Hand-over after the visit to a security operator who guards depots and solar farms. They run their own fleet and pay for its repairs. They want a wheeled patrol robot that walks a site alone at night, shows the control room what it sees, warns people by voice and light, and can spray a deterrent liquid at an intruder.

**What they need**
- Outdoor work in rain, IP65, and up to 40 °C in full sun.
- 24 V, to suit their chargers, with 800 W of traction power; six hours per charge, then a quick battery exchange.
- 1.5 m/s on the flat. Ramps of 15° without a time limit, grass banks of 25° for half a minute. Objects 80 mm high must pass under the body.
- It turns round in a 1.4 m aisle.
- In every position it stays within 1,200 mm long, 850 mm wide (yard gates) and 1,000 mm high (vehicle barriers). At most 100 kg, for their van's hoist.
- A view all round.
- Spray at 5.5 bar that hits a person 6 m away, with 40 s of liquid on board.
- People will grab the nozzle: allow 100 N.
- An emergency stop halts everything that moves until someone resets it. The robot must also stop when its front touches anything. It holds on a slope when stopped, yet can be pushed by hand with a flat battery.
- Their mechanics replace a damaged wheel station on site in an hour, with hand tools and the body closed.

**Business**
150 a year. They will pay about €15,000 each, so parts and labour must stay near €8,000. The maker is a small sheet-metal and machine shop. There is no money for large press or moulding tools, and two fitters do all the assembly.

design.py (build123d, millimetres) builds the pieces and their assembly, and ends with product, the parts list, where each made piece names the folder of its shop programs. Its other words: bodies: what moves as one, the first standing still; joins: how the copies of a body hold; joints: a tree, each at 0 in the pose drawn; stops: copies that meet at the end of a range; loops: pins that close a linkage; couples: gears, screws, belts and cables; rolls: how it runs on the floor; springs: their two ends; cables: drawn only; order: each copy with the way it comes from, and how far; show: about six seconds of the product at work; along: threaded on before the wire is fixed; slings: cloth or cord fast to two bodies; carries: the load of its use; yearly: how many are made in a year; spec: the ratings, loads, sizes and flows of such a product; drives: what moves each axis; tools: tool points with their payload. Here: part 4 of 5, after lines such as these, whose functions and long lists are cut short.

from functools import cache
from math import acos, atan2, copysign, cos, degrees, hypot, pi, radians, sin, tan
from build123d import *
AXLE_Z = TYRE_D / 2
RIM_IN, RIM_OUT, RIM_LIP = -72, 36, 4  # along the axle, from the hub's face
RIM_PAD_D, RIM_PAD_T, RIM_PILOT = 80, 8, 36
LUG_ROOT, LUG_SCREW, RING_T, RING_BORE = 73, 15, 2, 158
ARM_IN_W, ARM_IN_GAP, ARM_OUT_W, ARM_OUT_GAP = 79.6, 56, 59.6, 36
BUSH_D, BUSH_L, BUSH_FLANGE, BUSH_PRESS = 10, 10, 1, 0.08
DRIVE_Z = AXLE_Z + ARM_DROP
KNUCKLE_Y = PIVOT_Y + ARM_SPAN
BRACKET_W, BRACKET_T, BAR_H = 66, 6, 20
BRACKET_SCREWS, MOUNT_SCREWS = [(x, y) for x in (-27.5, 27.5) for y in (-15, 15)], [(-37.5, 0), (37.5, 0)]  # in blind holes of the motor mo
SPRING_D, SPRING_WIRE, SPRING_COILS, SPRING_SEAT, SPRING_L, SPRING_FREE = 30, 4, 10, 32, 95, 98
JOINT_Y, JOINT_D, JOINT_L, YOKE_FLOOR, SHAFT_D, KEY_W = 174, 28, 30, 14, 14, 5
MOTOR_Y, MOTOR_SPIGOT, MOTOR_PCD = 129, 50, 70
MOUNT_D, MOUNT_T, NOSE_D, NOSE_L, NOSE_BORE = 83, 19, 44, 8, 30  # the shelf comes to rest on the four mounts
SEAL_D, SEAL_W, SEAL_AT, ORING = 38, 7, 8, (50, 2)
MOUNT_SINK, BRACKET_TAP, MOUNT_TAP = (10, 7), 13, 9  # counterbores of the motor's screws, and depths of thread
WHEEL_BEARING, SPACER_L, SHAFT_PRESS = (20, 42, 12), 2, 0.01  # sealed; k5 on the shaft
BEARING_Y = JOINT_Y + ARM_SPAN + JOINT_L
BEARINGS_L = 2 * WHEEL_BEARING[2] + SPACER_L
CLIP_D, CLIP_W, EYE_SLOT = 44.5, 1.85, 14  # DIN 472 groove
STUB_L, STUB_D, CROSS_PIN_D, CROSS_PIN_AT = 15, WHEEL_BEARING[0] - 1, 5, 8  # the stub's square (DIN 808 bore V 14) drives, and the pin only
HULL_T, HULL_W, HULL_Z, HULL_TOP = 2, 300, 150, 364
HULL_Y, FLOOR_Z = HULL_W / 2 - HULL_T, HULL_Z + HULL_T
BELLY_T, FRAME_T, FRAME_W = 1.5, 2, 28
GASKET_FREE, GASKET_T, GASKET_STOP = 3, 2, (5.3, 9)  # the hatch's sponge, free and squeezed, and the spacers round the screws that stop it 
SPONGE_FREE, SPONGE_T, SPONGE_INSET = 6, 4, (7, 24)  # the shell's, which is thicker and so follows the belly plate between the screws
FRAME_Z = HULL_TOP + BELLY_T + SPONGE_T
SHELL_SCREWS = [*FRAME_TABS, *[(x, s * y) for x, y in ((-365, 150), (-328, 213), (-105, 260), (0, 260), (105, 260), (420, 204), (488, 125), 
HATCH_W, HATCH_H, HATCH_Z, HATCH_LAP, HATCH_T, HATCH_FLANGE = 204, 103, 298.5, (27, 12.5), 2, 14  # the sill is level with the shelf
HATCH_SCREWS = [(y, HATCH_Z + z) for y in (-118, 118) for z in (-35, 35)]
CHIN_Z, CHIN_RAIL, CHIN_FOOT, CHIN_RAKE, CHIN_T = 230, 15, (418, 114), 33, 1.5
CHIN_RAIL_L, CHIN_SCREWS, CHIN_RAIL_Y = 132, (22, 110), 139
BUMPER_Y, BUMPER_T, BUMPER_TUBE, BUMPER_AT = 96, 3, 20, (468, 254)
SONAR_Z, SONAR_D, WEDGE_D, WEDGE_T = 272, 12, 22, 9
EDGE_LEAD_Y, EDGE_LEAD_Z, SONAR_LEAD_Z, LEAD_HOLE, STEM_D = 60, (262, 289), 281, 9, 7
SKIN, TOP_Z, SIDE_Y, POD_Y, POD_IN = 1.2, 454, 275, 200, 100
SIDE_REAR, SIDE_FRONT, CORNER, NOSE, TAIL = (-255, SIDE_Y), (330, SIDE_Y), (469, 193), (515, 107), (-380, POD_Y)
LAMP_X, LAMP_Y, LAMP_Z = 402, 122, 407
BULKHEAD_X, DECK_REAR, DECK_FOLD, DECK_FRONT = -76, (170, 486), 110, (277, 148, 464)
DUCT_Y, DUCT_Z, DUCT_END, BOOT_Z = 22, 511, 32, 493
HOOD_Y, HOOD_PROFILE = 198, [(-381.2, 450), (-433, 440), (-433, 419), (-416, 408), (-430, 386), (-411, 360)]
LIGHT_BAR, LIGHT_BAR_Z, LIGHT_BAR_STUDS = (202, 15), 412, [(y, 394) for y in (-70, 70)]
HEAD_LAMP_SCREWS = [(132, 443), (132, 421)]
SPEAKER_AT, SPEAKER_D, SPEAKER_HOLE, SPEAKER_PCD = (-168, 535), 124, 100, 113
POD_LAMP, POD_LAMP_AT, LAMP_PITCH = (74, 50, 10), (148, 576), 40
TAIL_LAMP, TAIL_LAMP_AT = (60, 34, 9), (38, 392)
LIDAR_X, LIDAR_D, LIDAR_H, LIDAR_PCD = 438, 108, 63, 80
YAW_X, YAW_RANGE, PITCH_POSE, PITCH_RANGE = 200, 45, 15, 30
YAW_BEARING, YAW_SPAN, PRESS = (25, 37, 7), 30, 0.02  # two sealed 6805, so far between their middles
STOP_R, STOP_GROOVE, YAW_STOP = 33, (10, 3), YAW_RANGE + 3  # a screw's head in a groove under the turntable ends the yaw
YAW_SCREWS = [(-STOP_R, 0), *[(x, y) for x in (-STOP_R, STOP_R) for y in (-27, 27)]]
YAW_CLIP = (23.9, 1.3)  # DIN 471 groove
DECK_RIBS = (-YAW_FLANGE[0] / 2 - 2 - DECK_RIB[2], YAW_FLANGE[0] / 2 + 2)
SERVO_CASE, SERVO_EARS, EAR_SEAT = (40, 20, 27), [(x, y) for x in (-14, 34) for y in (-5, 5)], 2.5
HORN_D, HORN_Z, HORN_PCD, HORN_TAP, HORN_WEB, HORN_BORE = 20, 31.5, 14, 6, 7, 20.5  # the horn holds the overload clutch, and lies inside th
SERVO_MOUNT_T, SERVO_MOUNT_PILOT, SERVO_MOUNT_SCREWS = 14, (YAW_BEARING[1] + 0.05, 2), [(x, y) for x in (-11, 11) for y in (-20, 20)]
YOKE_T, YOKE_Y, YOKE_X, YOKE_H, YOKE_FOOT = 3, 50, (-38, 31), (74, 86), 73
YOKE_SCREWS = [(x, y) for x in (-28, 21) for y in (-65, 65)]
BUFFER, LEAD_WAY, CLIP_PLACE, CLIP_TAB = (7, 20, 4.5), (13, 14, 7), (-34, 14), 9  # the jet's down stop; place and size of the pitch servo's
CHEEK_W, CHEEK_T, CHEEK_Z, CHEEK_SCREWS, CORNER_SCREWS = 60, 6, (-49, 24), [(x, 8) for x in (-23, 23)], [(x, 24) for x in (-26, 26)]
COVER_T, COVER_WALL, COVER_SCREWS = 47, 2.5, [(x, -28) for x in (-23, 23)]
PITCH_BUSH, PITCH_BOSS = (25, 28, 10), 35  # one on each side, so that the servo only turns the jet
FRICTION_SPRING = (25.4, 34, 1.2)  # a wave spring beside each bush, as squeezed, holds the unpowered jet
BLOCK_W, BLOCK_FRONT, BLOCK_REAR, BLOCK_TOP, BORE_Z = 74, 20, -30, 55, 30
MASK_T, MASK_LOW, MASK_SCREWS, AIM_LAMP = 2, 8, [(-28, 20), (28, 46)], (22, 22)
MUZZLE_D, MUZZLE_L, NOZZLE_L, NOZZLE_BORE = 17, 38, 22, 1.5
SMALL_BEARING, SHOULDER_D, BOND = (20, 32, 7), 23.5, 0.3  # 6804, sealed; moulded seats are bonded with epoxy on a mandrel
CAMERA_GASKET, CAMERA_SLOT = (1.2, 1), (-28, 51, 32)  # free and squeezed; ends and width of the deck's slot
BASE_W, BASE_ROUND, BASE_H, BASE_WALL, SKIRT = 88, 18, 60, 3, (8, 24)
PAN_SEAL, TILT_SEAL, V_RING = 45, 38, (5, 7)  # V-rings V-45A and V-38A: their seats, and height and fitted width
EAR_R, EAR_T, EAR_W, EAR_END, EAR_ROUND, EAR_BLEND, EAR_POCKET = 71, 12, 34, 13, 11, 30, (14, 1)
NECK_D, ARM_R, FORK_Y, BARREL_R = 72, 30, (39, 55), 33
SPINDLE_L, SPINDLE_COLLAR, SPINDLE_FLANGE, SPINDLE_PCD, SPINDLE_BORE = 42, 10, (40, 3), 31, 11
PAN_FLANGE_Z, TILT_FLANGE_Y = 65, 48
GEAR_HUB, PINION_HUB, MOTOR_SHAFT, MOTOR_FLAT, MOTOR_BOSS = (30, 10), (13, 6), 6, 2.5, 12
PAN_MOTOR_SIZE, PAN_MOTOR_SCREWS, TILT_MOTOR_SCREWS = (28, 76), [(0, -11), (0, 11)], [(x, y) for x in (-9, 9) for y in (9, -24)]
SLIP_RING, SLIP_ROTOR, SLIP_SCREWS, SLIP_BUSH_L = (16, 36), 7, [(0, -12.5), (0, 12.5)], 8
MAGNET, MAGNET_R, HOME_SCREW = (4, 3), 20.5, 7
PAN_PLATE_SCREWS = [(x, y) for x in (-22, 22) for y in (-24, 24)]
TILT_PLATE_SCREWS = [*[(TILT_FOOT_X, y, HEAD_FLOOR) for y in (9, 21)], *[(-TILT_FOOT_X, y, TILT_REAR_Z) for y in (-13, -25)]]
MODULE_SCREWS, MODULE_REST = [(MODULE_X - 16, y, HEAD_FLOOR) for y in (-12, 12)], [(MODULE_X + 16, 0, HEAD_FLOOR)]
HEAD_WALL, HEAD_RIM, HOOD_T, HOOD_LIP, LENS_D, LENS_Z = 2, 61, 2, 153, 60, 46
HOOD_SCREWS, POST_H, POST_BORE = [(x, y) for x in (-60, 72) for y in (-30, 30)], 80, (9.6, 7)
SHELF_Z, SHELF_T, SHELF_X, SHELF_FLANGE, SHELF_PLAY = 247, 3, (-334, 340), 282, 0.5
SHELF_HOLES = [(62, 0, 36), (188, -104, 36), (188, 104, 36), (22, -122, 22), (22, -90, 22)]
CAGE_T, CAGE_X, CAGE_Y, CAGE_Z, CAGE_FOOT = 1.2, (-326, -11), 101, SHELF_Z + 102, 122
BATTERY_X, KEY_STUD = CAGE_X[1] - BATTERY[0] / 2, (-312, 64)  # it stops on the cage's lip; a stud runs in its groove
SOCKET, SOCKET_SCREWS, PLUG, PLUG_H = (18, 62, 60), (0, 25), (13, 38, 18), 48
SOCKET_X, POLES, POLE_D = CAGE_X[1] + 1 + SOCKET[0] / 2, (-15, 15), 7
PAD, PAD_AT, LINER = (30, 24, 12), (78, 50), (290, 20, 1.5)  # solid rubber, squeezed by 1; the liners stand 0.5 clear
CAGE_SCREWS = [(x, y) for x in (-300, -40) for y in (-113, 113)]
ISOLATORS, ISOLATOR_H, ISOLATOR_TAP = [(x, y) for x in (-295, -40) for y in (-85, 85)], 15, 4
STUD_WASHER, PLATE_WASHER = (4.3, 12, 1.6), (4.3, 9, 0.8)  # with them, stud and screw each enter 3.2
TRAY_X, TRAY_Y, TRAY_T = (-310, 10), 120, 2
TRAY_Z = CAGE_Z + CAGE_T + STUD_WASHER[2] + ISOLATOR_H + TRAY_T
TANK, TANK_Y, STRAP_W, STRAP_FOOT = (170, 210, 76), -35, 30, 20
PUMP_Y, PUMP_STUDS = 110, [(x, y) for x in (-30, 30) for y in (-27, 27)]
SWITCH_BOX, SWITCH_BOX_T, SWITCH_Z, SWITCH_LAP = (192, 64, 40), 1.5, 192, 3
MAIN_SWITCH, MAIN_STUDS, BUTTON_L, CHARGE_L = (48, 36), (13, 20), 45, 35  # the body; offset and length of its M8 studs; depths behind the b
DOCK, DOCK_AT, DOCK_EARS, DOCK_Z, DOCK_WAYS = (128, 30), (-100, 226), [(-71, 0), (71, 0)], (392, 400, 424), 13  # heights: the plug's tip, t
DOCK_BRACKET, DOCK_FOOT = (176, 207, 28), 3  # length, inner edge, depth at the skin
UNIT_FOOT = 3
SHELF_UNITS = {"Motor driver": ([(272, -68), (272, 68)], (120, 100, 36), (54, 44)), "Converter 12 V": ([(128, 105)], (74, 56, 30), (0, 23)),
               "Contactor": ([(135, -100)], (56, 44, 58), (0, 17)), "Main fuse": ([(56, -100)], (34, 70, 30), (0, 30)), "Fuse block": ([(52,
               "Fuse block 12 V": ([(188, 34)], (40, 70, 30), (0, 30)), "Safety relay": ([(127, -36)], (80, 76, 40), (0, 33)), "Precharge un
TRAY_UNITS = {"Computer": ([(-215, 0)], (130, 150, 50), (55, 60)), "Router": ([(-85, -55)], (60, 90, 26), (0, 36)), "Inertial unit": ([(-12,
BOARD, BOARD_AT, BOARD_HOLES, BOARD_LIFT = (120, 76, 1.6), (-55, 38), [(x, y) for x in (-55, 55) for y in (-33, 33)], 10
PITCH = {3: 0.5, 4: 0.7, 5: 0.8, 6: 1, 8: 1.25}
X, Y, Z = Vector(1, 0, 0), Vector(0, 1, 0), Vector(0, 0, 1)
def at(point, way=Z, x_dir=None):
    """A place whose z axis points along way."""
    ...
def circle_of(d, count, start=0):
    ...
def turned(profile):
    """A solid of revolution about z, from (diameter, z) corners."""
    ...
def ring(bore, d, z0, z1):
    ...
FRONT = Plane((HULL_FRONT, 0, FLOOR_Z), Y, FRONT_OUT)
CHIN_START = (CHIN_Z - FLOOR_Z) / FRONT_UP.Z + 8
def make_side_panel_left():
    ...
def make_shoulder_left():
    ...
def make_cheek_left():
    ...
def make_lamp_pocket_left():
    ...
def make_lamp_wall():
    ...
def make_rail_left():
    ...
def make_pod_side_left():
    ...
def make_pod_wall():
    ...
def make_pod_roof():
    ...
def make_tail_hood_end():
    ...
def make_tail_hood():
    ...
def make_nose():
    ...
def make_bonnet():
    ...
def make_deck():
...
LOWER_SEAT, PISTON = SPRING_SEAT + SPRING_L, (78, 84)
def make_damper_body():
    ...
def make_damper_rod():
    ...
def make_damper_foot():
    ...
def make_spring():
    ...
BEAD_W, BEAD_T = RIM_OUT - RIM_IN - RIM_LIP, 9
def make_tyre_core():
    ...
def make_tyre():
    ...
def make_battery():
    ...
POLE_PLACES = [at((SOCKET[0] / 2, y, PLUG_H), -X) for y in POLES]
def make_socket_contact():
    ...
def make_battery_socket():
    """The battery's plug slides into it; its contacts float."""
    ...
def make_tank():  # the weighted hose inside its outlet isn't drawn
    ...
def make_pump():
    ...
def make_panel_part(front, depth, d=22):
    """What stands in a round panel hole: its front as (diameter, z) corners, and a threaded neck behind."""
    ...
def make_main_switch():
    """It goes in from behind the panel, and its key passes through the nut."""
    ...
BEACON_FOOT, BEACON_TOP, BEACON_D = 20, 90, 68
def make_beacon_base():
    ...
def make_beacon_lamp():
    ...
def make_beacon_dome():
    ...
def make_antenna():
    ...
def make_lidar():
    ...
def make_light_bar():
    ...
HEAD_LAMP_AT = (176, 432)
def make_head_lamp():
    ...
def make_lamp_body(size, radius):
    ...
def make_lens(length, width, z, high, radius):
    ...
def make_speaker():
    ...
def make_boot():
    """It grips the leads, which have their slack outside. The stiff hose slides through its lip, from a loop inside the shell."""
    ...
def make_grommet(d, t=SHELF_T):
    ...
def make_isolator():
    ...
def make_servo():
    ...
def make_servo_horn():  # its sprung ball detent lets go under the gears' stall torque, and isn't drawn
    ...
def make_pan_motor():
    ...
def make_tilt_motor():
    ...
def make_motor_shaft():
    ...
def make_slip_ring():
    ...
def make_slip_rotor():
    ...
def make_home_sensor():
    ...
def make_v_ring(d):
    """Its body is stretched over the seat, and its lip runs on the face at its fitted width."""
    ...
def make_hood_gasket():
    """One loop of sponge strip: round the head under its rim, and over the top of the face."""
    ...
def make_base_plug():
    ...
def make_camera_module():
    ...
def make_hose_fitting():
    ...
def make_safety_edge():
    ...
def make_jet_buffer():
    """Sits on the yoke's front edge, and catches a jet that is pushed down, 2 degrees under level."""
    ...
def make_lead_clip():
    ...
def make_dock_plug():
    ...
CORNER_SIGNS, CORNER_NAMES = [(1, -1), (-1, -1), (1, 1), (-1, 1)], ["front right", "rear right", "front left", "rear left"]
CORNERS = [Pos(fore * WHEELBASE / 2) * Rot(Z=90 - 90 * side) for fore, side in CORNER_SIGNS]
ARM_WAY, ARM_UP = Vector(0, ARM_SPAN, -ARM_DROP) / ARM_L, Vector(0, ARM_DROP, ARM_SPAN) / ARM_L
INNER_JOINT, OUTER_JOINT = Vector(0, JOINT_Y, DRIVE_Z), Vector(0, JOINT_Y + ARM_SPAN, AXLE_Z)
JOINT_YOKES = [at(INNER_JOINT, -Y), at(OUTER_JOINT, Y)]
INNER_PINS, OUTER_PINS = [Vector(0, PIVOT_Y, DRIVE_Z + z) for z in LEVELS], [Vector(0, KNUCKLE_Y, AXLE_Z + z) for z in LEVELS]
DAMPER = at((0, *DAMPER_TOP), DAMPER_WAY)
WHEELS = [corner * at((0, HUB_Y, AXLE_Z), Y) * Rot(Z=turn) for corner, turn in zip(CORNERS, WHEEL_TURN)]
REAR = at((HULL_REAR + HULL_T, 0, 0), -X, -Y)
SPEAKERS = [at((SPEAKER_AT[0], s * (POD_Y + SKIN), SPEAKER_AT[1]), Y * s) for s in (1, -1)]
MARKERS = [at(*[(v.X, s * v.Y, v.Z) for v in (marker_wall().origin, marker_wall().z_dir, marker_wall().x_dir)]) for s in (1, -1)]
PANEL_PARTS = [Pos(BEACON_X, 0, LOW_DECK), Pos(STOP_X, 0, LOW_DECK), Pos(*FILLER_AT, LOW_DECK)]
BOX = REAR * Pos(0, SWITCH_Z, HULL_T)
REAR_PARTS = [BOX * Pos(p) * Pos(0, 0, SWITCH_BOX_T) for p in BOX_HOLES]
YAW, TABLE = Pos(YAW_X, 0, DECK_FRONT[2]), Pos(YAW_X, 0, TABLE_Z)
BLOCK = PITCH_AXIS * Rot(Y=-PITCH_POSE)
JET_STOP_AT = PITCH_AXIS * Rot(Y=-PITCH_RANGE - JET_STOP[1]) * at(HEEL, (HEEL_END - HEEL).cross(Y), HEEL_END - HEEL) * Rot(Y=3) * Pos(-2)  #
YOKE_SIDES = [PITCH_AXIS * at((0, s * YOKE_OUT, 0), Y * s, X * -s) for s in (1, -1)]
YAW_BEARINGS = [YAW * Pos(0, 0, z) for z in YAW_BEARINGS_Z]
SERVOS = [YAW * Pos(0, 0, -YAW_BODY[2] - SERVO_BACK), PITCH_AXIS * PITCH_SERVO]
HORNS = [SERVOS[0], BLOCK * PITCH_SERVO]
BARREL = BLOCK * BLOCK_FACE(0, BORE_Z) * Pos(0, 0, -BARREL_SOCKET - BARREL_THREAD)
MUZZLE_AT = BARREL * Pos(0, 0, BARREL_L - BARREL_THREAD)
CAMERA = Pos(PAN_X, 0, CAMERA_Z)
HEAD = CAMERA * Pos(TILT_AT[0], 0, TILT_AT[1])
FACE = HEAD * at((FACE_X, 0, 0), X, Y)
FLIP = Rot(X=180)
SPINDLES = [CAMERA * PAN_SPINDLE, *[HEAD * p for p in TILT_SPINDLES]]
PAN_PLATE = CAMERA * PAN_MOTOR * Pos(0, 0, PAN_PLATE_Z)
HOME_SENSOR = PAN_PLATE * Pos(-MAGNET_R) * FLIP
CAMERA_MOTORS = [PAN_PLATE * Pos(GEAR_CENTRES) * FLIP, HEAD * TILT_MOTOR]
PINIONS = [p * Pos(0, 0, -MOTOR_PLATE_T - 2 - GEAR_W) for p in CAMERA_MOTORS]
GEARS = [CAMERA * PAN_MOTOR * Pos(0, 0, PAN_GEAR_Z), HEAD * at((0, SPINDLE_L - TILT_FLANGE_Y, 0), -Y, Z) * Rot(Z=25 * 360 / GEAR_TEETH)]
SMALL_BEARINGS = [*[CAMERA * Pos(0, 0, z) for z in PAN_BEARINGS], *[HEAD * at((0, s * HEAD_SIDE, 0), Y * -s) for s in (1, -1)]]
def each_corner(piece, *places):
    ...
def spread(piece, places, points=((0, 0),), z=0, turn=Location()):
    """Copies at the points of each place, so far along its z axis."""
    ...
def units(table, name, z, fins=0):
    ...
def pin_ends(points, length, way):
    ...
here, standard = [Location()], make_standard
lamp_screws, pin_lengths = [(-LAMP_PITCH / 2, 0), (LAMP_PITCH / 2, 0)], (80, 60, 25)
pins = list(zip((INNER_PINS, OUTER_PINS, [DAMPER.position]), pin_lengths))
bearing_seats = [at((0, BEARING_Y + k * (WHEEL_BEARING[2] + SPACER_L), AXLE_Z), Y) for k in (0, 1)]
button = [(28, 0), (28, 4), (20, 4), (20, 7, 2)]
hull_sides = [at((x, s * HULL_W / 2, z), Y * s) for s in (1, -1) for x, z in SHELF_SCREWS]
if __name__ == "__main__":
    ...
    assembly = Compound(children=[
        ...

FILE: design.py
        *spread(standard("CLINCH M5"), [REAR], HATCH_SCREWS, 0, FLIP),  # Hatch nut
        REAR * Pos(0, 0, HULL_T + GASKET_T - GASKET_FREE) * make_hatch_gasket(),  # Hatch gasket-1
        *spread(make_washer(*GASKET_STOP, GASKET_T), [REAR], HATCH_SCREWS, HULL_T),  # Gasket stop
        REAR * Pos(0, 0, HULL_T + GASKET_T) * make_battery_hatch(),  # Battery hatch-1
        *spread(make_battery_pad(), [REAR], [(s * PAD_AT[0], SHELF_Z + PAD_AT[1]) for s in (1, -1)], HULL_T + GASKET_T, FLIP),  # Battery pad
        *spread(standard("ISO7380 M5x12"), [REAR], HATCH_SCREWS, HULL_T + GASKET_T + HATCH_T),  # Hatch screw
        BOX * make_switch_box(),  # Switch box-1
        REAR_PARTS[0] * Pos(0, 0, -SWITCH_BOX_T) * make_main_switch(),  # Main switch-1
        REAR_PARTS[1] * make_panel_part(button, BUTTON_L),  # Release button-1
        REAR_PARTS[2] * make_panel_part([(30, 0), (30, 14, 2)], CHARGE_L),  # Charge socket-1
        REAR_PARTS[3] * make_panel_part(button, BUTTON_L),  # Reset button-1
        make_chin(),  # Chin-1
        *spread(make_chin_rail(), [FRONT.location], [(s * CHIN_RAIL_Y, CHIN_START) for s in (1, -1)], HULL_T),  # Chin rail
        *spread(standard("ISO7380 M5x10"), [FRONT.location], [(s * CHIN_RAIL_Y, CHIN_START + up) for s in (1, -1) for up in CHIN_SCREWS], 0, FLIP),  # Chin screw
        *spread(make_bumper_stay(), [at((0, y, 0), -Y) for y in (BUMPER_Y + BUMPER_T, -BUMPER_Y)]),  # Bumper stay
        Pos(BUMPER_AT[0], 0, BUMPER_AT[1]) * make_bumper_bar(),  # Bumper bar-1
        Pos(chin_x(293) + 1, 0, 292) * Rot(Y=42) * make_bumper_visor(),  # Bumper visor-1
        Pos(BUMPER_AT[0] + BUMPER_TUBE / 2, 0, BUMPER_AT[1]) * make_safety_edge(),  # Safety edge-1
        *spread(make_sensor_wedge(), [SONAR * FLIP, SONAR], z=-SONAR_SEAT),  # Sensor wedge
        SONAR * Pos(0, 0, SONAR_SEAT) * make_panel_part([(15, 0), (15, 8, 2)], 32, SONAR_D),  # Sonar-1
        SONAR * Pos(0, 0, -SONAR_SEAT) * FLIP * make_nut(SONAR_D, 17, 4),  # Sensor nut-1
        CHIN_LEAD * make_grommet(LEAD_HOLE, CHIN_T),  # Chin grommet-1
        *spread(make_grommet(LEAD_HOLE, HULL_T), [FRONT.location], FRONT_LEADS, 0, FLIP),  # Lead grommet

        *each_corner(make_motor_mount(), at((0, MOTOR_Y, DRIVE_Z), Y)),  # Motor mount
        *each_corner(make_shaft_seal(), at((0, MOTOR_Y + SEAL_AT, DRIVE_Z), Y)),  # Shaft seal
        *each_corner(make_o_ring(*ORING), at((0, HULL_Y - GROOVE_DEPTH + ORING[1] / 2, DRIVE_Z), Y)),  # Mount seal
        *spread(make_gearmotor(), [c * at((0, MOTOR_Y, DRIVE_Z), Y, X * (-fore * side)) for c, (fore, side) in zip(CORNERS, CORNER_SIGNS)]),  # Gearmotor
        *each_corner(make_gearmotor_shaft(), at((0, MOTOR_Y, DRIVE_Z), Y)),  # Gearmotor shaft
        *each_corner(make_key(), at((0, MOTOR_Y, DRIVE_Z), Y)),  # Shaft key
        *each_corner(make_pivot_bracket(), at((0, HULL_W / 2, DRIVE_Z), Y)),  # Pivot bracket
        *spread(standard("ISO4762 M5x20"), [c * at((0, MOTOR_Y, DRIVE_Z), Y) for c in CORNERS], circle_of(MOTOR_PCD, 4, 45), MOUNT_T - MOUNT_SINK[1]),  # Motor screw
        *spread(standard("ISO7380 M4x10"), [c * at((0, HULL_W / 2, DRIVE_Z), Y) for c in CORNERS], MOUNT_SCREWS),  # Mount screw
        *spread(standard("ISO4762 M5x20"), [c * at((0, HULL_W / 2, DRIVE_Z), Y) for c in CORNERS], BRACKET_SCREWS, BRACKET_T),  # Bracket screw
        *each_corner(make_joint_yoke(True), JOINT_YOKES[0]),  # Inner yoke
        *each_corner(make_joint_cross(), at(INNER_JOINT, ARM_WAY), at(OUTER_JOINT, ARM_WAY)),  # Joint cross
        *each_corner(make_half_shaft(), at(INNER_JOINT, ARM_WAY, ARM_UP)),  # Half shaft
        *each_corner(make_joint_yoke(False), JOINT_YOKES[1]),  # Outer yoke
        *each_corner(make_joint_boot(), *JOINT_YOKES),  # Joint boot
        *each_corner(make_boot_clamp(), *[yoke * cuff * Pos(0, 0, CUFF_L / 2) for yoke in JOINT_YOKES for cuff in CUFFS]),  # Boot clamp
        *each_corner(ring(3, CROSS_PIN_D, -JOINT_D / 2, JOINT_D / 2), at((0, BEARING_Y - CROSS_PIN_AT, AXLE_Z), X)),  # Cross pin
        *each_corner(make_wishbone(), *[at(p, ARM_UP) for p in INNER_PINS]),  # Wishbone
        *each_corner(make_bush(), *[at(p + X * (s * gap / 2), X * -s) for pair in zip(INNER_PINS, OUTER_PINS) for p, gap in zip(pair, (ARM_IN_GAP, ARM_OUT_GAP)) for s in (1, -1)]),  # Bush
        *each_corner(make_shoulder_screw(pin_lengths[0]), *pin_ends(*pins[0], -1)),  # Inner pin
        *each_corner(make_shoulder_screw(pin_lengths[1]), *pin_ends(*pins[1], -1)),  # Outer pin
        *each_corner(make_shoulder_screw(pin_lengths[2]), *pin_ends(*pins[2], -1)),  # Damper pin
        *each_corner(make_nut(6, 10, 7, 14), *[p for pin in pins for p in pin_ends(*pin, 1)]),  # Pin nut
        *each_corner(make_upright(), at((0, KNUCKLE_Y, AXLE_Z), Y)),  # Upright
        *each_corner(make_bearing(WHEEL_BEARING, True), *bearing_seats),  # Wheel bearing inner
        *each_corner(make_bearing(WHEEL_BEARING, False), *bearing_seats),  # Wheel bearing outer
        *each_corner(make_bearing_spacer(), bearing_seats[0] * Pos(0, 0, WHEEL_BEARING[2])),  # Bearing spacer
        *each_corner(make_circlip(36.5, CLIP_D, 1.75, 9), at((0, BEARING_Y + BEARINGS_L, AXLE_Z), Y)),  # Circlip
        *each_corner(make_damper_body(), DAMPER),  # Damper body
        *each_corner(make_damper_rod(), DAMPER),  # Damper rod
        *each_corner(make_damper_foot(), DAMPER),  # Damper foot
        *each_corner(make_spring(), DAMPER * Pos(0, 0, SPRING_SEAT)),  # Spring
        *spread(make_hub(), WHEELS),  # Hub
        *spread(make_rim(), WHEELS),  # Rim
        *spread(make_tyre(), WHEELS, z=RIM_OUT - BEAD_W / 2),  # Tyre
        *spread(make_tyre_core(), WHEELS, z=RIM_OUT - BEAD_W / 2),  # Tyre core
        *spread(make_bead_ring(), WHEELS),  # Bead ring
        *spread(standard("ISO7380 M5x12"), [w * p for w in WHEELS for p in LUG_PLACES], z=RING_T),  # Ring screw
        *spread(standard("ISO7380 M8x16"), WHEELS, WHEEL_BOLTS, RIM_PAD_T),  # Wheel bolt
        *spread(make_hub_cap(), WHEELS),  # Hub cap

        Pos(0, TANK_Y, FLOOR_Z) * make_tank(),  # Tank-1
        Pos(0, TANK_Y, FLOOR_Z) * make_tank_strap(),  # Tank strap-1
        Pos(0, PUMP_Y, FLOOR_Z) * make_pump(),  # Pump-1
        *spread(standard("ISO10511 M4"), [Pos(*p, FLOOR_Z + (SKIN if k < 2 else 3)) for k, p in enumerate(FLOOR_STUDS)]),  # Floor nut
        make_shelf(),  # Shelf-1
        *spread(standard("CLINCH M5"), hull_sides, z=-HULL_T - SHELF_PLAY - SHELF_T, turn=FLIP),  # Shelf nut
        *spread(standard("ISO7380 M5x10"), hull_sides),  # Shelf screw
        *spread(make_grommet(SHELF_HOLES[0][2]), here, SHELF_HOLES[:3], SHELF_Z),  # Large grommet
        *spread(make_grommet(SHELF_HOLES[3][2]), here, SHELF_HOLES[3:], SHELF_Z),  # Small grommet
        *units(SHELF_UNITS, "Motor driver", SHELF_Z, 9),  # Motor driver
        *units(SHELF_UNITS, "Converter 12 V", SHELF_Z, 6),  # Converter 12 V
        *units(SHELF_UNITS, "Converter 6 V", SHELF_Z, 5),  # Converter 6 V
        *units(SHELF_UNITS, "Contactor", SHELF_Z),  # Contactor
        *units(SHELF_UNITS, "Main fuse", SHELF_Z),  # Main fuse
        *units(SHELF_UNITS, "Fuse block", SHELF_Z),  # Fuse block
        *units(SHELF_UNITS, "Fuse block 12 V", SHELF_Z),  # Fuse block 12 V
        *units(SHELF_UNITS, "Safety relay", SHELF_Z),  # Safety relay
        *units(SHELF_UNITS, "Precharge unit", SHELF_Z),  # Precharge unit
        *spread(standard("CLINCH M4"), here, unit_screws(SHELF_UNITS), SHELF_Z - SHELF_T, FLIP),  # Unit nut
        *spread(standard("ISO7380 M4x8"), here, unit_screws(SHELF_UNITS), SHELF_Z + UNIT_FOOT),  # Foot screw
        Pos(SOCKET_X, 0, SHELF_Z) * make_battery_socket(),  # Battery socket-1
        *spread(make_socket_contact(), [Pos(SOCKET_X, 0, SHELF_Z) * p for p in POLE_PLACES]),  # Socket contact
        make_battery_cage(),  # Battery cage-1
        *spread(make_battery_liner(), here, [(sum(CAGE_X) / 2, y) for _, y in ISOLATORS[:2]], CAGE_Z - LINER[2]),  # Battery liner
        *spread(standard("CLINCH M4"), here, CAGE_SCREWS, SHELF_Z + CAGE_T),  # Cage nut
        *spread(standard("ISO7380 M4x10"), here, UNDER_SCREWS, SHELF_Z - SHELF_T, FLIP),  # Unit screw
        *spread(standard("STUD M4x6"), here, ISOLATORS, CAGE_Z),  # Cage stud
        Pos(*KEY_STUD, CAGE_Z + CAGE_T) * FLIP * standard("STUD M4x8"),  # Key stud-1
        *spread(make_washer(*STUD_WASHER), here, ISOLATORS, CAGE_Z + CAGE_T),  # Stud washer
        *spread(make_isolator(), here, ISOLATORS, CAGE_Z + CAGE_T + STUD_WASHER[2]),  # Isolator
        Pos(0, 0, TRAY_Z) * make_electronics_plate(),  # Electronics plate-1
        *units(TRAY_UNITS, "Computer", TRAY_Z, 14),  # Computer
        *units(TRAY_UNITS, "Router", TRAY_Z),  # Router
        *units(TRAY_UNITS, "Inertial unit", TRAY_Z),  # Inertial unit
        *spread(standard("ISO7380 M4x8"), here, unit_screws(TRAY_UNITS), TRAY_Z - TRAY_T, FLIP),  # Plate unit screw
        *spread(make_washer(*PLATE_WASHER), here, ISOLATORS, TRAY_Z),  # Plate washer
        *spread(standard("ISO7380 M4x6"), here, ISOLATORS, TRAY_Z + PLATE_WASHER[2]),  # Plate screw
        *spread(standard("STANDOFF M3x10"), [Pos(*BOARD_AT)], BOARD_HOLES, TRAY_Z - TRAY_T),  # Standoff
        Pos(*BOARD_AT, TRAY_Z - TRAY_T + BOARD_LIFT) * make_controller_board(),  # Controller board-1
        *spread(standard("ISO7380 M3x8"), [Pos(*BOARD_AT)], BOARD_HOLES, TRAY_Z - TRAY_T + BOARD_LIFT + BOARD[2]),  # Board screw
        Pos(BATTERY_X, 0, SHELF_Z) * make_battery(),  # Battery-1

        Pos(0, 0, FRAME_Z - SPONGE_T) * make_shell_gasket(),  # Shell gasket-1
        *spread(make_washer(*GASKET_STOP, SPONGE_T), here, SHELL_SCREWS, FRAME_Z - SPONGE_T),  # Shell spacer
        Pos(0, 0, FRAME_Z) * make_shell_frame(),  # Shell frame-1
        *spread(standard("CLINCH M5"), here, SHELL_SCREWS, FRAME_Z + FRAME_T),  # Frame nut
        *spread(standard("ISO7380 M5x12"), here, SHELL_SCREWS, HULL_TOP, FLIP),  # Shell screw
        make_side_panel_left(),  # Side panel left-1
        make_side_panel_right(),  # Side panel right-1
        make_shoulder_left(),  # Shoulder left-1
        make_shoulder_right(),  # Shoulder right-1
        make_cheek_left(),  # Cheek left-1
        make_cheek_right(),  # Cheek right-1
        make_lamp_pocket_left(),  # Lamp pocket left-1
        make_lamp_pocket_right(),  # Lamp pocket right-1
        *spread(make_lamp_wall(), here, [(0, 0), (0, -2 * LAMP_Y - SKIN)]),  # Lamp wall
        make_rail_left(),  # Rail left-1
        make_rail_right(),  # Rail right-1
        make_pod_side_left(),  # Pod side left-1
        make_pod_side_right(),  # Pod side right-1
        *spread(make_pod_wall(), here, [(0, 0), (0, SKIN - 2 * POD_IN)]),  # Pod wall
        *spread(make_pod_roof(), here, [(0, 0), (0, -POD_IN - POD_Y)]),  # Pod roof
        make_nose(),  # Nose-1
        make_bonnet(),  # Bonnet-1
        make_deck(),  # Deck-1

        *spread(make_deck_rib(), [at((YAW_X + x, 0, DECK_FRONT[2]), X, Y) for x in DECK_RIBS]),  # Deck rib
        make_hose_duct(),  # Hose duct-1
        make_bulkhead(),  # Bulkhead-1
        make_rear_deck(),  # Rear deck-1
        make_transom(),  # Transom-1
        make_tail_panel(),  # Tail panel-1
        make_tail_hood(),  # Tail hood-1
        *spread(make_tail_hood_end(), here, [(0, 0), (0, -2 * HOOD_Y - SKIN)]),  # Tail hood end
        *spread(make_dock_bracket(), DOCKS, z=DOCK_Z[2]),  # Dock bracket
        *spread(standard("CLINCH M4"), DOCKS, DOCK_EARS, DOCK_Z[2] + SKIN),  # Plug nut
        *spread(make_dock_plug(), DOCKS),  # Dock plug
        *spread(standard("ISO7380 M4x8"), DOCKS, DOCK_EARS, DOCK_Z[2] - DOCK_FOOT, FLIP),  # Plug screw
        make_marker_scoop_left(),  # Marker scoop left-1
        make_marker_scoop_right(),  # Marker scoop right-1
        *spread(make_lamp_body((72, 28, 8), 13), MARKERS),  # Side marker
        *spread(make_lens(46, 12, 8, 4, 5), MARKERS),  # Marker lens
        *spread(standard("ISO7380 M4x8"), MARKERS, lamp_screws, -2.5, FLIP),  # Marker screw
        *spread(make_lamp_body(POD_LAMP, 5), POD_LAMPS),  # Pod lamp
        POD_LAMPS[0] * make_lens(POD_LAMP[0] - 5, POD_LAMP[1] - 5, POD_LAMP[2], 2, 4),  # White lens-1
        POD_LAMPS[1] * make_lens(POD_LAMP[0] - 5, POD_LAMP[1] - 5, POD_LAMP[2], 2, 4),  # Red lens-1
        *spread(make_lamp_body(TAIL_LAMP, 4), TAIL_LAMPS),  # Tail lamp
        *spread(standard("ISO7380 M4x6"), POD_LAMPS + TAIL_LAMPS, lamp_screws, -SKIN, FLIP),  # Lamp screw
        *spread(make_head_lamp(), [at((LAMP_X, s * HEAD_LAMP_AT[0], HEAD_LAMP_AT[1]), X, Y * s) for s in (1, -1)]),  # Head lamp
        *spread(standard("ISO7380 M3x8"), [at((LAMP_X + SKIN, s * y, z), X) for s in (1, -1) for y, z in HEAD_LAMP_SCREWS]),  # Head lamp screw
        at((NOSE[0], 0, LIGHT_BAR_Z), X, Y) * make_light_bar(),  # Light bar-1
        *spread(standard("STUD M4x12"), [at((NOSE[0] + SKIN, *p), -X) for p in LIGHT_BAR_STUDS]),  # Light bar stud
        *spread(standard("ISO10511 M4"), [at((NOSE[0] - 3, *p), -X) for p in LIGHT_BAR_STUDS]),  # Light bar nut
        Pos(LIDAR_X, 0, TOP_Z + SKIN) * make_lidar(),  # Lidar-1
        *spread(standard("ISO7380 M4x8"), [Pos(LIDAR_X)], circle_of(LIDAR_PCD, 3), TOP_Z, FLIP),  # Lidar screw
        *spread(make_speaker(), SPEAKERS),  # Speaker
        *spread(make_speaker_grille(), SPEAKERS, z=3),  # Speaker grille
        *spread(standard("CLINCH M3"), SPEAKERS, circle_of(SPEAKER_PCD, 4, 45), -SKIN, FLIP),  # Speaker nut
        *spread(standard("ISO7380 M3x8"), SPEAKERS, circle_of(SPEAKER_PCD, 4, 45), 4),  # Speaker screw
        PANEL_PARTS[0] * make_beacon_base(),  # Beacon base-1
        PANEL_PARTS[0] * make_beacon_lamp(),  # Beacon lamp-1
        PANEL_PARTS[0] * make_beacon_dome(),  # Beacon dome-1
        PANEL_PARTS[0] * Pos(0, 0, BEACON_TOP) * make_antenna(),  # Antenna-1
        PANEL_PARTS[1] * make_panel_part([(28, 0), (28, 8), (18, 8), (18, 14), (30, 14), (30, 33, 4)], 28),  # Stop button-1
        PANEL_PARTS[2] * make_panel_part([(34, 0), (34, 9, 2)], 22),  # Filler-1
        *spread(make_nut(22, 27, 5), [*[p * Pos(0, 0, -t) * FLIP for places, t in ((PANEL_PARTS, SKIN), (REAR_PARTS[1:], SWITCH_BOX_T)) for p in places], REAR_PARTS[0]]),  # Panel nut
        at((DUCT_END + SKIN, 0, BOOT_Z), X) * make_boot(),  # Hose boot-1

        YAW * make_yaw_housing(),  # Yaw housing-1
        YAW * Pos(0, 0, ORING[1] / 2 - GROOVE_DEPTH) * make_o_ring(*ORING),  # Deck seal-1
        YAW * Pos(0, 0, YAW_SEAL_Z) * make_shaft_seal(),  # Yaw seal-1
        *spread(standard("ISO7380 M4x8"), [YAW], YAW_SCREWS, SKIN),  # Yaw housing screw
        YAW * Pos(STOP_R, 0, SKIN) * standard("ISO4762 M5x10"),  # Yaw stop screw-1
        *spread(make_bearing(YAW_BEARING, True), YAW_BEARINGS),  # Yaw bearing inner
        *spread(make_bearing(YAW_BEARING, False), YAW_BEARINGS),  # Yaw bearing outer
        YAW_BEARINGS[1] * Pos(0, 0, YAW_BEARING[2]) * make_yaw_spacer(),  # Yaw spacer-1
        YAW_BEARINGS[1] * FLIP * make_circlip(YAW_CLIP[0], 28.5, 1.2, 5),  # Yaw circlip-1
        TABLE * make_turntable(),  # Turntable-1
        TABLE * ring(0, HORN_D + 0.3, -8, 0),  # Spindle plug-1
        *spread(make_servo_mount(), SERVOS, z=SERVO_BACK),  # Servo mount
        *spread(standard("ISO4762 M4x20"), SERVOS, SERVO_MOUNT_SCREWS, EAR_SEAT, FLIP),  # Servo mount screw
        *spread(make_servo(), SERVOS),  # Servo
        *spread(make_servo_horn(), HORNS),  # Servo horn
        *spread(standard("ISO7380 M3x8"), SERVOS[:1], SERVO_EARS, 0, FLIP),  # Yaw servo screw
        *spread(standard("ISO7380 M3x8"), SERVOS[1:], SERVO_EARS, 0, FLIP),  # Pitch servo screw
        *spread(standard("ISO4762 M3x12"), HORNS[:1], HORN_SCREWS, HORN_Z + HORN_WEB),  # Spindle screw
        *spread(standard("ISO4762 M3x12"), HORNS[1:], HORN_SCREWS, HORN_Z + HORN_WEB),  # Horn screw
        TABLE * make_turret_yoke(),  # Turret yoke-1
        JET_STOP_AT * make_jet_stop(),  # Jet stop-1
        *spread(standard("ISO7380 M4x8"), [TABLE], YOKE_SCREWS, YOKE_T),  # Yoke screw
        TABLE * Pos(YOKE_X[1] + YOKE_T / 2, 0, YOKE_H[0]) * make_jet_buffer(),  # Jet buffer-1
        TABLE * LEAD_PORT * Pos(0, 0, -YOKE_T) * FLIP * make_grommet(LEAD_WAY[2], YOKE_T),  # Yoke grommet-1
        TABLE * Pos(*CLIP_PLACE) * make_lead_clip(),  # Lead clip-1
        TABLE * Pos(*CLIP_SCREW, 2.4) * standard("ISO7380 M4x8"),  # Clip screw-1
        *spread(make_pitch_pin(), YOKE_SIDES),  # Pitch pin
        YOKE_SIDES[0] * make_servo_cover(),  # Servo cover-1
        YOKE_SIDES[1] * make_turret_cheek(),  # Turret cheek-1
        *spread(standard("ISO7380 M3x10"), YOKE_SIDES[:1], COVER_SCREWS, CHEEK_T),  # Cheek screw
        *spread(standard("ISO7380 M3x10"), YOKE_SIDES[1:], CHEEK_SCREWS, CHEEK_T),  # Cheek screw
        *spread(standard("ISO7380 M3x6"), YOKE_SIDES, CORNER_SCREWS),  # Corner screw
        BLOCK * make_jet_block(),  # Jet block-1
        *spread(make_bush(*PITCH_BUSH, PITCH_BOSS), [BLOCK * p for p in BLOCK_SIDES]),  # Pitch bush
        *spread(make_washer(*FRICTION_SPRING), [BLOCK * p for p in BLOCK_SIDES], z=BUSH_FLANGE),  # Friction spring
        BLOCK * BLOCK_FACE(0, 0) * make_block_mask(),  # Block mask-1
        *spread(standard("ISO7380 M3x8"), [BLOCK * BLOCK_FACE(0, 0)], MASK_SCREWS, MASK_T),  # Mask screw
        BLOCK * BLOCK_FACE(*AIM_LAMP) * Pos(0, 0, MASK_T) * make_panel_part([(13, 0), (13, 10, 1)], 9, 8),  # Aiming lamp-1
        BLOCK * BLOCK_BACK(0, BORE_Z) * make_hose_fitting(),  # Hose fitting-1
        BARREL * make_jet_tube(),  # Jet tube-1
        MUZZLE_AT * make_muzzle(),  # Muzzle-1
        MUZZLE_AT * Pos(0, 0, MUZZLE_L) * make_nozzle(),  # Nozzle-1

        CAMERA * make_camera_base(),  # Camera base-1
        *spread(make_bearing(SMALL_BEARING, True), SMALL_BEARINGS),  # Small bearing inner
        *spread(make_bearing(SMALL_BEARING, False), SMALL_BEARINGS),  # Small bearing outer
        CAMERA * Pos(0, 0, -CAMERA_GASKET[1]) * make_camera_gasket(),  # Camera gasket-1
        CAMERA * SET_SCREW_WAY * make_base_plug(),  # Base plug-1
        CAMERA * Pos(0, 0, BASE_H) * make_v_ring(PAN_SEAL),  # Pan seal-1
        *spread(make_v_ring(TILT_SEAL), [HEAD * p for p in HEAD_SIDES], z=1 - V_RING[1]),  # Tilt seal
        *spread(standard("CLINCH M5"), [CAMERA], EAR_PLACES, -CAMERA_GASKET[1] - SKIN, FLIP),  # Camera nut
        *spread(standard("ISO7380 M5x16"), [CAMERA], EAR_PLACES, EAR_T - EAR_POCKET[1]),  # Camera screw
        PAN_PLATE * make_pan_motor_plate(),  # Pan motor plate-1
        HEAD * make_tilt_motor_plate(),  # Tilt motor plate-1
        *spread(standard("TAPPING 4.2x13"), [PAN_PLATE], PAN_PLATE_SCREWS, 0, FLIP),  # Pan plate screw
        *spread(standard("TAPPING 2.9x9.5"), [HEAD * Pos(p) for p in TILT_PLATE_SCREWS + MODULE_SCREWS], z=MOTOR_PLATE_T),  # Head screw
        CAMERA_MOTORS[0] * make_pan_motor(),  # Pan motor-1
        CAMERA_MOTORS[1] * make_tilt_motor(),  # Tilt motor-1
        CAMERA_MOTORS[0] * make_motor_shaft(),  # Pan motor shaft-1
        CAMERA_MOTORS[1] * make_motor_shaft(),  # Tilt motor shaft-1
        *spread(standard("ISO7380 M3x6"), CAMERA_MOTORS[:1], PAN_MOTOR_SCREWS, -MOTOR_PLATE_T, FLIP),  # Pan motor screw
        *spread(standard("ISO7380 M3x6"), CAMERA_MOTORS[1:], TILT_MOTOR_SCREWS, -MOTOR_PLATE_T, FLIP),  # Tilt motor screw
        PAN_PLATE * FLIP * make_slip_ring(),  # Slip ring-1
        PAN_PLATE * FLIP * make_slip_rotor(),  # Slip ring rotor-1
        CAMERA * Pos(0, 0, PAN_GEAR_Z) * ring(SLIP_ROTOR - 0.2, SPINDLE_BORE + 0.2, 0, SLIP_BUSH_L),  # Rotor bush-1
        HOME_SENSOR * make_home_sensor(),  # Home sensor-1
        *spread(standard("ISO7380 M3x6"), [PAN_PLATE], [*SLIP_SCREWS, (-MAGNET_R, -HOME_SCREW)], MOTOR_PLATE_T),  # Sensor screw
        GEARS[0] * Pos(-MAGNET_R) * ring(0, MAGNET[0], 0, MAGNET[1]),  # Home magnet-1
        *spread(make_camera_pinion(), PINIONS),  # Camera pinion
        *spread(standard("ISO4026 M3x4"), PINIONS, turn=at((MOTOR_FLAT + 4, 0, -PINION_HUB[1] / 2), X)),  # Pinion set screw
        *spread(make_camera_gear(), GEARS),  # Camera gear
        *spread(standard("ISO4026 M4x5"), GEARS, turn=at((-SMALL_BEARING[0] / 2 - 5, 0, SET_SCREW_Z), -X)),  # Gear set screw
        *spread(make_camera_spindle(), SPINDLES),  # Camera spindle
        *spread(standard("TAPPING 2.9x9.5"), SPINDLES[:1], SPINDLE_SCREWS, 0, FLIP),  # Flange screw
        *spread(standard("TAPPING 2.9x9.5"), SPINDLES[1:], SPINDLE_SCREWS, SPINDLE_FLANGE[1]),  # Flange screw
        HEAD * make_camera_fork(),  # Camera fork-1
        *spread(make_fork_cap(), SPINDLES[1:], z=FORK_Y[1] - TILT_FLANGE_Y - CAP[1]),  # Fork cap
        HEAD * make_camera_head(),  # Camera head-1
        HEAD * make_camera_module(),  # Camera module-1
        FACE * make_camera_face(),  # Camera face-1
        FACE * Pos(0, LENS_Z, FACE_T) * make_lens_ring(),  # Lens ring-1
        FACE * Pos(0, LENS_Z, FACE_T) * turned([(0, -1), (LENS_D - 12, -1), (LENS_D - 12, 1), (0, 1)]),  # Window-1
        FACE * Pos(0, LENS_Z, FACE_T - 1) * FLIP * make_lens_collar(),  # Lens collar-1
        HEAD * make_camera_hood(),  # Camera hood-1
        *spread(standard("TAPPING 2.9x9.5"), [HEAD], HOOD_SCREWS, POST_H - HEAD_WALL, FLIP),  # Hood screw
        HEAD * make_hood_gasket(),  # Hood gasket-1
    ])


# The product
RED, BLACK, WHITE, DARK = "#d81420 paint", "#2b2b2d paint", "#eeeeee plastic", "#3a3a3c paint"
STEEL, ALU, BRIGHT, SATIN = "steel DC01", "aluminium 6061-T6", "stainless steel", "#202022 paint"


def copies(name, count, start=1):
    return [f"{name}-{k}" for k in range(start, start + count)]


def of_corner(k, name, each=1):
    return copies(name, each, k * each + 1)


def made(material, finish, *names):
    return {name: {"folder": name.lower().replace(" ", "_"), "material": material, "finish": finish} for name in names}


def stock(size, finish, *names):
    return {name: {"bought": size, "finish": finish} for name in names}


def unit(what, finish, grams, *threads, **more):
    return {"bought": what, "finish": finish, "grams": grams, **({"threads": [t for group in threads for t in group]} if threads else {}), **more}


def thread(d, z0, z1, points=((0, 0),), male=False, pitch=None):
    return [{"male": male, "d": d, "pitch": pitch or PITCH[d], "from": [*p, z0], "to": [*p, z1]} for p in points]


def boxed(table, name, what, finish, grams):
    return {name: unit(what, finish, grams, *[thread(4, 0, 9, screw_pattern(*table[name][2]))] * (table is TRAY_UNITS))}


def panel_thread(depth):
    return thread(22, 0, -depth, male=True, pitch=1.5)


GEARMOTOR = "brushless servo gearmotor 24 V 200 W 3150 rpm, 30:1 right-angle planetary gearbox, spring brake, 1000-line encoder"
HALF_SHAFT = "double universal joint DIN 808 14 x 28, 95 between centres, stainless, hardened and ground hubs (keyed and square bore), sealed needle bearings greased for life"
COIL_OVER = "oil damper 168 x 32 with spring seats"
SERVO = "waterproof brushless steel-gear servo 6 V with absolute position sensor, 4.9 N m at stall, set to 3 A and 2.9 N m, and overload horn that lets go at 3.5 N m"
PAN_DRIVE = "planetary DC gear motor 28 mm 12 V 3 W with Hall encoder, 0.35 N m at 35 rpm, limited to 1.1 A and 0.7 N m"
TILT_DRIVE = "self-locking worm gear motor 370 size 12 V 3 W with Hall encoder and index on its output, 0.35 N m at 20 rpm, limited to 1.1 A and 0.7 N m"
SLIP = "capsule slip ring 16 mm, 18 ways of 2 A, with two Ethernet pairs"
DRAWER_SOCKET = "blind-mate drawer socket 100 A with charge contacts"
TYRE = "two-ply block-tread tyre 310 x 120 with closed-cell foam core"
BEACON = "LED beacon 12 V 3 W with antenna post"
POD_LIGHT, MARKER = "LED flasher 12 V 5 W", "LED side marker 12 V 1 W"
LAMP_THREADS = thread(4, 0, 7, [(-LAMP_PITCH / 2, 0), (LAMP_PITCH / 2, 0)])
pieces = {
    **made("structural steel S355", BLACK, "Hull tub"),
    **made("mild steel S235", BLACK, "Hull front", "Hull rear", "Switch box", "Belly plate", "Damper lug", "Bumper stay", "Bumper bar", "Bumper visor", "Battery hatch", "Shell frame", "Turret yoke", "Jet stop"),
    **made("mild steel S235", RED, "Chin rail", "Bead ring"),
    **made(STEEL, RED, "Chin", "Side panel left", "Side panel right", "Shoulder left", "Shoulder right", "Lamp wall", "Pod roof", "Deck", "Deck rib", "Hose duct"),
    **made(STEEL, BLACK, "Cheek left", "Cheek right", "Lamp pocket left", "Lamp pocket right", "Rail left", "Rail right", "Pod side left", "Pod side right", "Pod wall", "Nose", "Bonnet",
           "Bulkhead", "Rear deck", "Transom", "Tail panel", "Tail hood", "Tail hood end", "Dock bracket"),
    **made(STEEL, "zinc steel", "Battery cage", "Tank strap"),
    **made("stainless steel 304", "#77777a paint", "Speaker grille"),
    **made("aluminium 7075-T6", DARK, "Jet tube"),
    **made("stainless steel 303", DARK, "Muzzle"),
    **made("stainless steel 303", BRIGHT, "Nozzle", "Bearing spacer"),
    **made("steel C45", "zinc steel", "Hub"),
    **made("aluminium A356", DARK, "Rim"),
    **made(ALU, SATIN, "Wishbone", "Upright", "Pivot bracket"),
    **made(ALU, "aluminium", "Yaw housing", "Yaw spacer", "Servo mount", "Pitch pin", "Motor mount", "Camera spindle", "Lens ring", "Camera gear"),
    **made(ALU, RED, "Turntable", "Turret cheek", "Jet block"),
    **made("aluminium 5052-H32", "aluminium", "Shelf", "Electronics plate", "Pan motor plate", "Tilt motor plate"),
    **made("aluminium 5052-H32", BLACK, "Block mask"),
    **made("acrylic", "#202022 plastic", "Camera face"),  # infrared-pass grade
    **made("brass C360", "brass", "Camera pinion"),
    **made("acetal (POM)", "#d81420 plastic", "Hub cap"),
    **made("PA12", RED, "Marker scoop left", "Marker scoop right", "Sensor wedge", "Servo cover"),
    **made("ASA", WHITE, "Camera base", "Camera head", "Camera hood"),
    **made("PA12", DARK, "Camera fork", "Fork cap"),
    **made("foam", "black foam", "Shell gasket", "Hatch gasket", "Lens collar"),
    **made("rubber EPDM", "black rubber", "Battery pad", "Camera gasket"),
    **made("PET", "white plastic", "Battery liner"),
    **made("spring steel", RED, "Spring"),
    **made("FR4", "green", "Controller board"),
    **stock("STUD M4x12", "zinc steel", "Floor stud", "Dock stud"), **stock("STUD M4x12", BLACK, "Light bar stud"), **stock("STUD M4x8", "zinc steel", "Key stud"),
    **stock("STUD M4x6", "zinc steel", "Cage stud"), **stock("ISO7089 M4", BRIGHT, "Plate washer"), **stock("STANDOFF M3x10", "zinc steel", "Standoff"),
    **stock("CLINCH M5", "zinc steel", "Hatch nut", "Shelf nut", "Frame nut", "Camera nut"), **stock("CLINCH M4", "zinc steel", "Cage nut", "Unit nut", "Plug nut"), **stock("CLINCH M3", "zinc steel", "Speaker nut"),
    **stock("ISO10511 M4", BRIGHT, "Floor nut", "Light bar nut", "Dock nut"), **stock("ISO7380 M8x16", "black stainless steel", "Wheel bolt"),
    **stock("ISO7380 M5x12", BRIGHT, "Hatch screw", "Shell screw"), **stock("ISO7380 M5x16", BRIGHT, "Camera screw"), **stock("ISO7380 M5x12", RED, "Ring screw"),
    **stock("ISO7380 M5x10", BRIGHT, "Chin screw"), **stock("ISO7380 M5x10", "black stainless steel", "Shelf screw"), **stock("ISO4762 M5x20", "black stainless steel", "Motor screw", "Bracket screw"),
    **stock("ISO7380 M4x10", BRIGHT, "Unit screw"), **stock("ISO7380 M4x10", "black stainless steel", "Mount screw"), **stock("ISO7380 M4x6", BRIGHT, "Lamp screw", "Plate screw"),
    **stock("ISO7380 M4x8", BRIGHT, "Plate unit screw", "Marker screw", "Lidar screw", "Yaw housing screw", "Yoke screw", "Foot screw", "Plug screw", "Clip screw"),
    **stock("ISO7380 M3x8", BRIGHT, "Board screw", "Head lamp screw", "Speaker screw", "Yaw servo screw", "Pitch servo screw", "Mask screw"), **stock("ISO7380 M3x10", BRIGHT, "Cheek screw"),
    **stock("ISO7380 M3x6", BRIGHT, "Pan motor screw", "Tilt motor screw", "Sensor screw", "Corner screw"), **stock("ISO4762 M3x12", BRIGHT, "Horn screw", "Spindle screw"),
    **stock("ISO4762 M4x20", BRIGHT, "Servo mount screw"), **stock("ISO4762 M5x10", BRIGHT, "Yaw stop screw"),
    **stock("ISO4026 M3x4", BRIGHT, "Pinion set screw"), **stock("ISO4026 M4x5", BRIGHT, "Gear set screw"),
    **stock("TAPPING 4.2x13", BRIGHT, "Pan plate screw"), **stock("TAPPING 2.9x9.5", BRIGHT, "Flange screw", "Hood screw", "Head screw"),
    **stock("BEARING 6004", "steel", "Wheel bearing inner", "Wheel bearing outer"), **stock("BEARING 6804", "steel", "Small bearing inner", "Small bearing outer"),
    **stock("BEARING 6805", "steel", "Yaw bearing inner", "Yaw bearing outer"), **stock("ORING 50x2", "black rubber", "Mount seal", "Deck seal"),
    "Gasket stop": unit("spacer 5.3 x 9 x 2, stainless", BRIGHT, 0.65), "Shell spacer": unit("spacer 5.3 x 9 x 4, stainless", BRIGHT, 1.3),
    "Stud washer": unit("washer DIN 7349 4.3 x 12 x 1.6, stainless", BRIGHT, 1.2),
    **{name: unit(f"shoulder screw ISO 7379 8 x {length} M6, stainless", BRIGHT, grams, thread(6, -length, -length - 11, male=True)) for name, length, grams in (("Inner pin", 80, 39), ("Outer pin", 60, 31), ("Damper pin", 25, 17))},
    "Pin nut": unit("flanged locknut DIN 6926 M6, stainless", BRIGHT, 4, thread(6, 0, 7)),
    "Panel nut": unit("panel nut M22 x 1.5", "black plastic", 3, thread(22, 0, 5, pitch=1.5)),
    "Sensor nut": unit("panel nut M12 x 1", BRIGHT, 4, thread(SONAR_D, 0, 4, pitch=1)),
    **{name: unit(f"flanged polymer plain bush {size}", "black plastic", grams, material="acetal (POM)") for name, size, grams in (("Bush", "8 x 10 x 10", 1), ("Pitch bush", "25 x 28 x 10", 3))},
    "Circlip": unit("circlip DIN 472 42 x 1.75", "blackened steel", 6, material="spring steel", flexible=True),
    "Yaw circlip": unit("circlip DIN 471 25 x 1.2", "blackened steel", 2, material="spring steel", flexible=True),
    "Cross pin": unit("spring pin ISO 8752 5 x 28", BRIGHT, 3),
    "Friction spring": unit("wave spring washer 25.4 x 34, 130 N at a height of 1.2, stainless", BRIGHT, 1.5),
    "Shaft key": unit("parallel key ISO 773 5 x 5 x 22", "steel", 4),
    **{name: unit("radial shaft seal 28 x 38 x 7", "black rubber", 5, material="rubber NBR") for name in ("Shaft seal", "Yaw seal")},
    "Spindle plug": unit("rubber bung 20 x 8", "black rubber", 3, material="rubber EPDM"),
    "Gearmotor": unit(GEARMOTOR, DARK, 2600, thread(5, 0, -12, circle_of(MOTOR_PCD, 4, 45))), "Gearmotor shaft": unit(GEARMOTOR, "steel", 80),
    "Inner yoke": unit(HALF_SHAFT, BRIGHT, 100), "Outer yoke": unit(HALF_SHAFT, BRIGHT, 70), "Half shaft": unit(HALF_SHAFT, BRIGHT, 250), "Joint cross": unit(HALF_SHAFT, BRIGHT, 18),
    "Joint boot": unit("neoprene bellows boot 46 x 52 for a DIN 808 joint of 28, packed with 15 g of waterproof grease", "black rubber", 34, material="rubber CR"),
    "Boot clamp": unit("low-profile stepless band clamp 31 x 7 x 0.6, open-ended, stainless", BRIGHT, 4, flexible=True),
    "Damper body": unit(COIL_OVER, "aluminium", 110), "Damper rod": unit(COIL_OVER, "steel", 35, thread(6, LOWER_SEAT, LOWER_SEAT + 12, male=True)),
    "Damper foot": unit("damper rod end M6 with spring seat", "blackened steel", 40, thread(6, LOWER_SEAT, LOWER_SEAT + 14)),
    "Tyre": unit(TYRE, "#3c3c3c rubber", 1800, material="rubber NR"), "Tyre core": unit(TYRE, "black foam", 380, material="foam"),
    "Safety edge": unit("rubber safety edge 24 x 14, 188 long, ISO 13856-2, with 8.2 kohm end resistor", "black rubber", 55, material="rubber EPDM"),
    "Reset button": unit("push button 22 mm, normally open, 24 V IP66", "blue plastic", 35, panel_thread(BUTTON_L)),
    "Release button": unit("push button 22 mm, normally open, 24 V 5 A IP66", "yellow plastic", 35, panel_thread(BUTTON_L)),
    "Drain valve": unit("duckbill drain valve 12 for 2 sheet", "black rubber", 2, material="rubber EPDM"),
    "Dock socket": unit("floating drawer socket, 48 ways of 5 A with coaxial and two Ethernet inserts", "black plastic", 130),
    "Dock plug": unit("drawer plug, 48 ways of 5 A with coaxial and two Ethernet inserts", "black plastic", 110),
    "Jet buffer": unit("rubber edge buffer for 3 sheet, 20 long", "black rubber", 2, material="rubber EPDM"),
    "Lead clip": unit("P-clip for a 4 mm lead", "black plastic", 1, material="PA6"),
    "Pan seal": unit("V-ring V-45A", "black rubber", 3, material="rubber NBR"), "Tilt seal": unit("V-ring V-38A", "black rubber", 3, material="rubber NBR"),
    "Hood gasket": unit("self-adhesive closed-cell sponge strip 5 x 2", "black foam", 1.5, material="foam"),
    "Base plug": unit("blanking plug 6", "white rubber", 0.3, material="silicone"), "Rotor bush": unit("rubber bush 7 x 11 x 8", "black rubber", 0.6, material="rubber NBR"),
    "Sonar": unit("ultrasonic sensor M12 12 V", "grey plastic", 25, thread(SONAR_D, 0, -32, male=True, pitch=1)),
    "Main switch": unit("battery main switch 48 V 100 A IP66, with key and two M8 studs", "red plastic", 150, thread(22, 0, 12, male=True, pitch=1.5)),
    "Charge socket": unit("charge socket 30 V 20 A with cap IP67", "black plastic", 35, panel_thread(CHARGE_L)),
    "Stop button": unit("emergency stop button 22 mm, latching, two normally closed contacts, 24 V 3 A", "red plastic", 50, panel_thread(28)),
    "Filler": unit("tank filler with vented cap and push-in ports for 12 and 6 mm tube", "black plastic", 20, panel_thread(22)),
    "Tank": unit("polyethylene tank 2.4 litres with push-in ports for 12, 8 and 6 mm tube, and a weighted soft hose 150 long inside its outlet", "white plastic", 370, material="HDPE"),
    "Pump": unit("self-priming diaphragm pump 24 V 80 W, 3 litres a minute at 0.55 MPa, with strainer, check valve, pressure switch and push-in ports for 8 mm tube", "black plastic", 720),
    "Battery": unit("lithium battery 24 V 50 Ah with protection board, thermistor and a 20 A fuse in its charge line", "#24508c plastic", 8800),
    "Battery socket": unit(DRAWER_SOCKET, "black plastic", 66, thread(4, 0, 9, screw_pattern(*SOCKET_SCREWS))), "Socket contact": unit(DRAWER_SOCKET, "brass", 2),
    **{f"{name} grommet": unit(f"rubber grommet {d} for {t} sheet", "black rubber", round(d / 7), material="rubber EPDM") for name, d, t in (
        ("Large", SHELF_HOLES[0][2], SHELF_T), ("Small", SHELF_HOLES[3][2], SHELF_T), ("Lead", LEAD_HOLE, HULL_T), ("Chin", LEAD_HOLE, CHIN_T), ("Yoke", LEAD_WAY[2], YOKE_T))},
    "Hose boot": unit("rubber boot 22 for an 8 mm hose and two 4 mm leads", "black rubber", 18, material="rubber EPDM"),
    "Hose fitting": unit("push-in fitting M10 x 1 for 8 mm hose", "black plastic", 12, thread(10, 0, -7, male=True, pitch=1)),
    "Isolator": unit("vibration mount 15 x 15 M4", "black rubber", 8, thread(4, 0, ISOLATOR_TAP), thread(4, ISOLATOR_H, ISOLATOR_H - ISOLATOR_TAP)),
    **boxed(SHELF_UNITS, "Motor driver", "dual brushless servo driver 24 V 2 x 25 A with CAN, two-channel torque-off, quick-stop and brake-release inputs, brake and pump outputs", SATIN, 480),

    **boxed(SHELF_UNITS, "Converter 12 V", "DC converter 24 V to 12 V 15 A", "aluminium", 260), **boxed(SHELF_UNITS, "Converter 6 V", "DC converter 24 V to 6 V 8 A", "aluminium", 130),
    **boxed(SHELF_UNITS, "Contactor", "DC contactor 24 V 100 A with mirror contact", "black plastic", 260), **boxed(SHELF_UNITS, "Main fuse", "fuse holder with 80 A fuse", "black plastic", 90),
    **boxed(SHELF_UNITS, "Fuse block", "fuse block, 6 ways to 15 A, with 100 A minus bar", "black plastic", 110),
    **boxed(SHELF_UNITS, "Fuse block 12 V", "fuse block 12 V with minus bar: 7.5 A, 5 A and three of 2 A", "black plastic", 90),
    **boxed(SHELF_UNITS, "Safety relay", "safety relay 24 V for a two-channel stop button, an 8.2 kohm edge, contactor feedback and a monitored reset, five 6 A contacts", "yellow plastic", 230),
    **boxed(SHELF_UNITS, "Precharge unit", "precharge module 24 V, 10 ohm 25 W, with contactor coil output", "aluminium", 80),
    **boxed(TRAY_UNITS, "Computer", "fanless industrial computer 12 V 35 W with CAN and 2 x 10 W audio outputs", SATIN, 1100), **boxed(TRAY_UNITS, "Router", "WiFi router 2.4 GHz with switch 12 V 6 W", "grey plastic", 190),
    **boxed(TRAY_UNITS, "Inertial unit", "inertial unit 5 V USB", "#c8641e paint", 35),
    "Side marker": unit(MARKER, "#b87a28 plastic", 20, LAMP_THREADS), "Marker lens": unit(MARKER, "#ffe628 plastic", 3),
    "Pod lamp": unit(POD_LIGHT, "#c8c8c8 plastic", 55, LAMP_THREADS), "White lens": unit(POD_LIGHT, "#d8d4d4 plastic", 7), "Red lens": unit(POD_LIGHT, "#a02830 plastic", 7),
    "Tail lamp": unit("LED tail lamp 12 V 2 W", "#e8d0d0 plastic", 25, LAMP_THREADS),
    "Head lamp": unit("LED head lamp 12 V 10 W", "#7df0f5 plastic", 110, thread(3, 0, -9, [(y - HEAD_LAMP_AT[0], z - HEAD_LAMP_AT[1]) for y, z in HEAD_LAMP_SCREWS])),
    "Light bar": unit("LED light bar 12 V 6 W", "#f2f2f2 plastic", 80),
    "Lidar": unit("2D lidar sensor 12 V 5 W IP65 with two field outputs", "#28282a plastic", 330, thread(4, 0, 9, circle_of(LIDAR_PCD, 3))),
    "Speaker": unit("waterproof loudspeaker 4 ohm 20 W", "black plastic", 380),
    "Beacon base": unit(BEACON, "#1e46c8 plastic", 70, panel_thread(14), thread(6, BEACON_TOP, BEACON_TOP - 8)), "Beacon lamp": unit(BEACON, "#28e6ff plastic", 15), "Beacon dome": unit(BEACON, "#2846dc clear", 30),
    "Antenna": unit("stub antenna 2.4 GHz 2 dBi, 35 long", "#323250 plastic", 10, thread(6, 0, -7, male=True)),
    "Aiming lamp": unit("LED spot lamp 12 V 1 W M8", BRIGHT, 8, thread(8, 0, -9, male=True, pitch=1)),
    "Servo": unit(SERVO, "black plastic", 78), "Servo horn": unit(SERVO, "aluminium", 24, thread(3, HORN_Z, HORN_Z - HORN_TAP, HORN_SCREWS)),
    "Pan motor": unit(PAN_DRIVE, "steel", 175, thread(3, 0, 6, PAN_MOTOR_SCREWS)), "Pan motor shaft": unit(PAN_DRIVE, "steel", 5),
    "Tilt motor": unit(TILT_DRIVE, "steel", 165, thread(3, 0, 6, TILT_MOTOR_SCREWS)), "Tilt motor shaft": unit(TILT_DRIVE, "steel", 5),
    "Slip ring": unit(SLIP, "black plastic", 22, thread(3, 0, 5, SLIP_SCREWS)), "Slip ring rotor": unit(SLIP, "black plastic", 4),
    "Home sensor": unit("Hall sensor 3.3 V with flange", "black plastic", 2, thread(3, 0, 6, [(0, HOME_SCREW)])), "Home magnet": unit("neodymium disc magnet 4 x 3", "nickel", 0.3),
    "Camera module": unit("sealed camera module 8 megapixels with two infrared lamps 12 V 6 W", "black plastic", 150),
    "Window": unit("glass disc 48 x 2", "#303034 glass", 8, material="glass"),
}
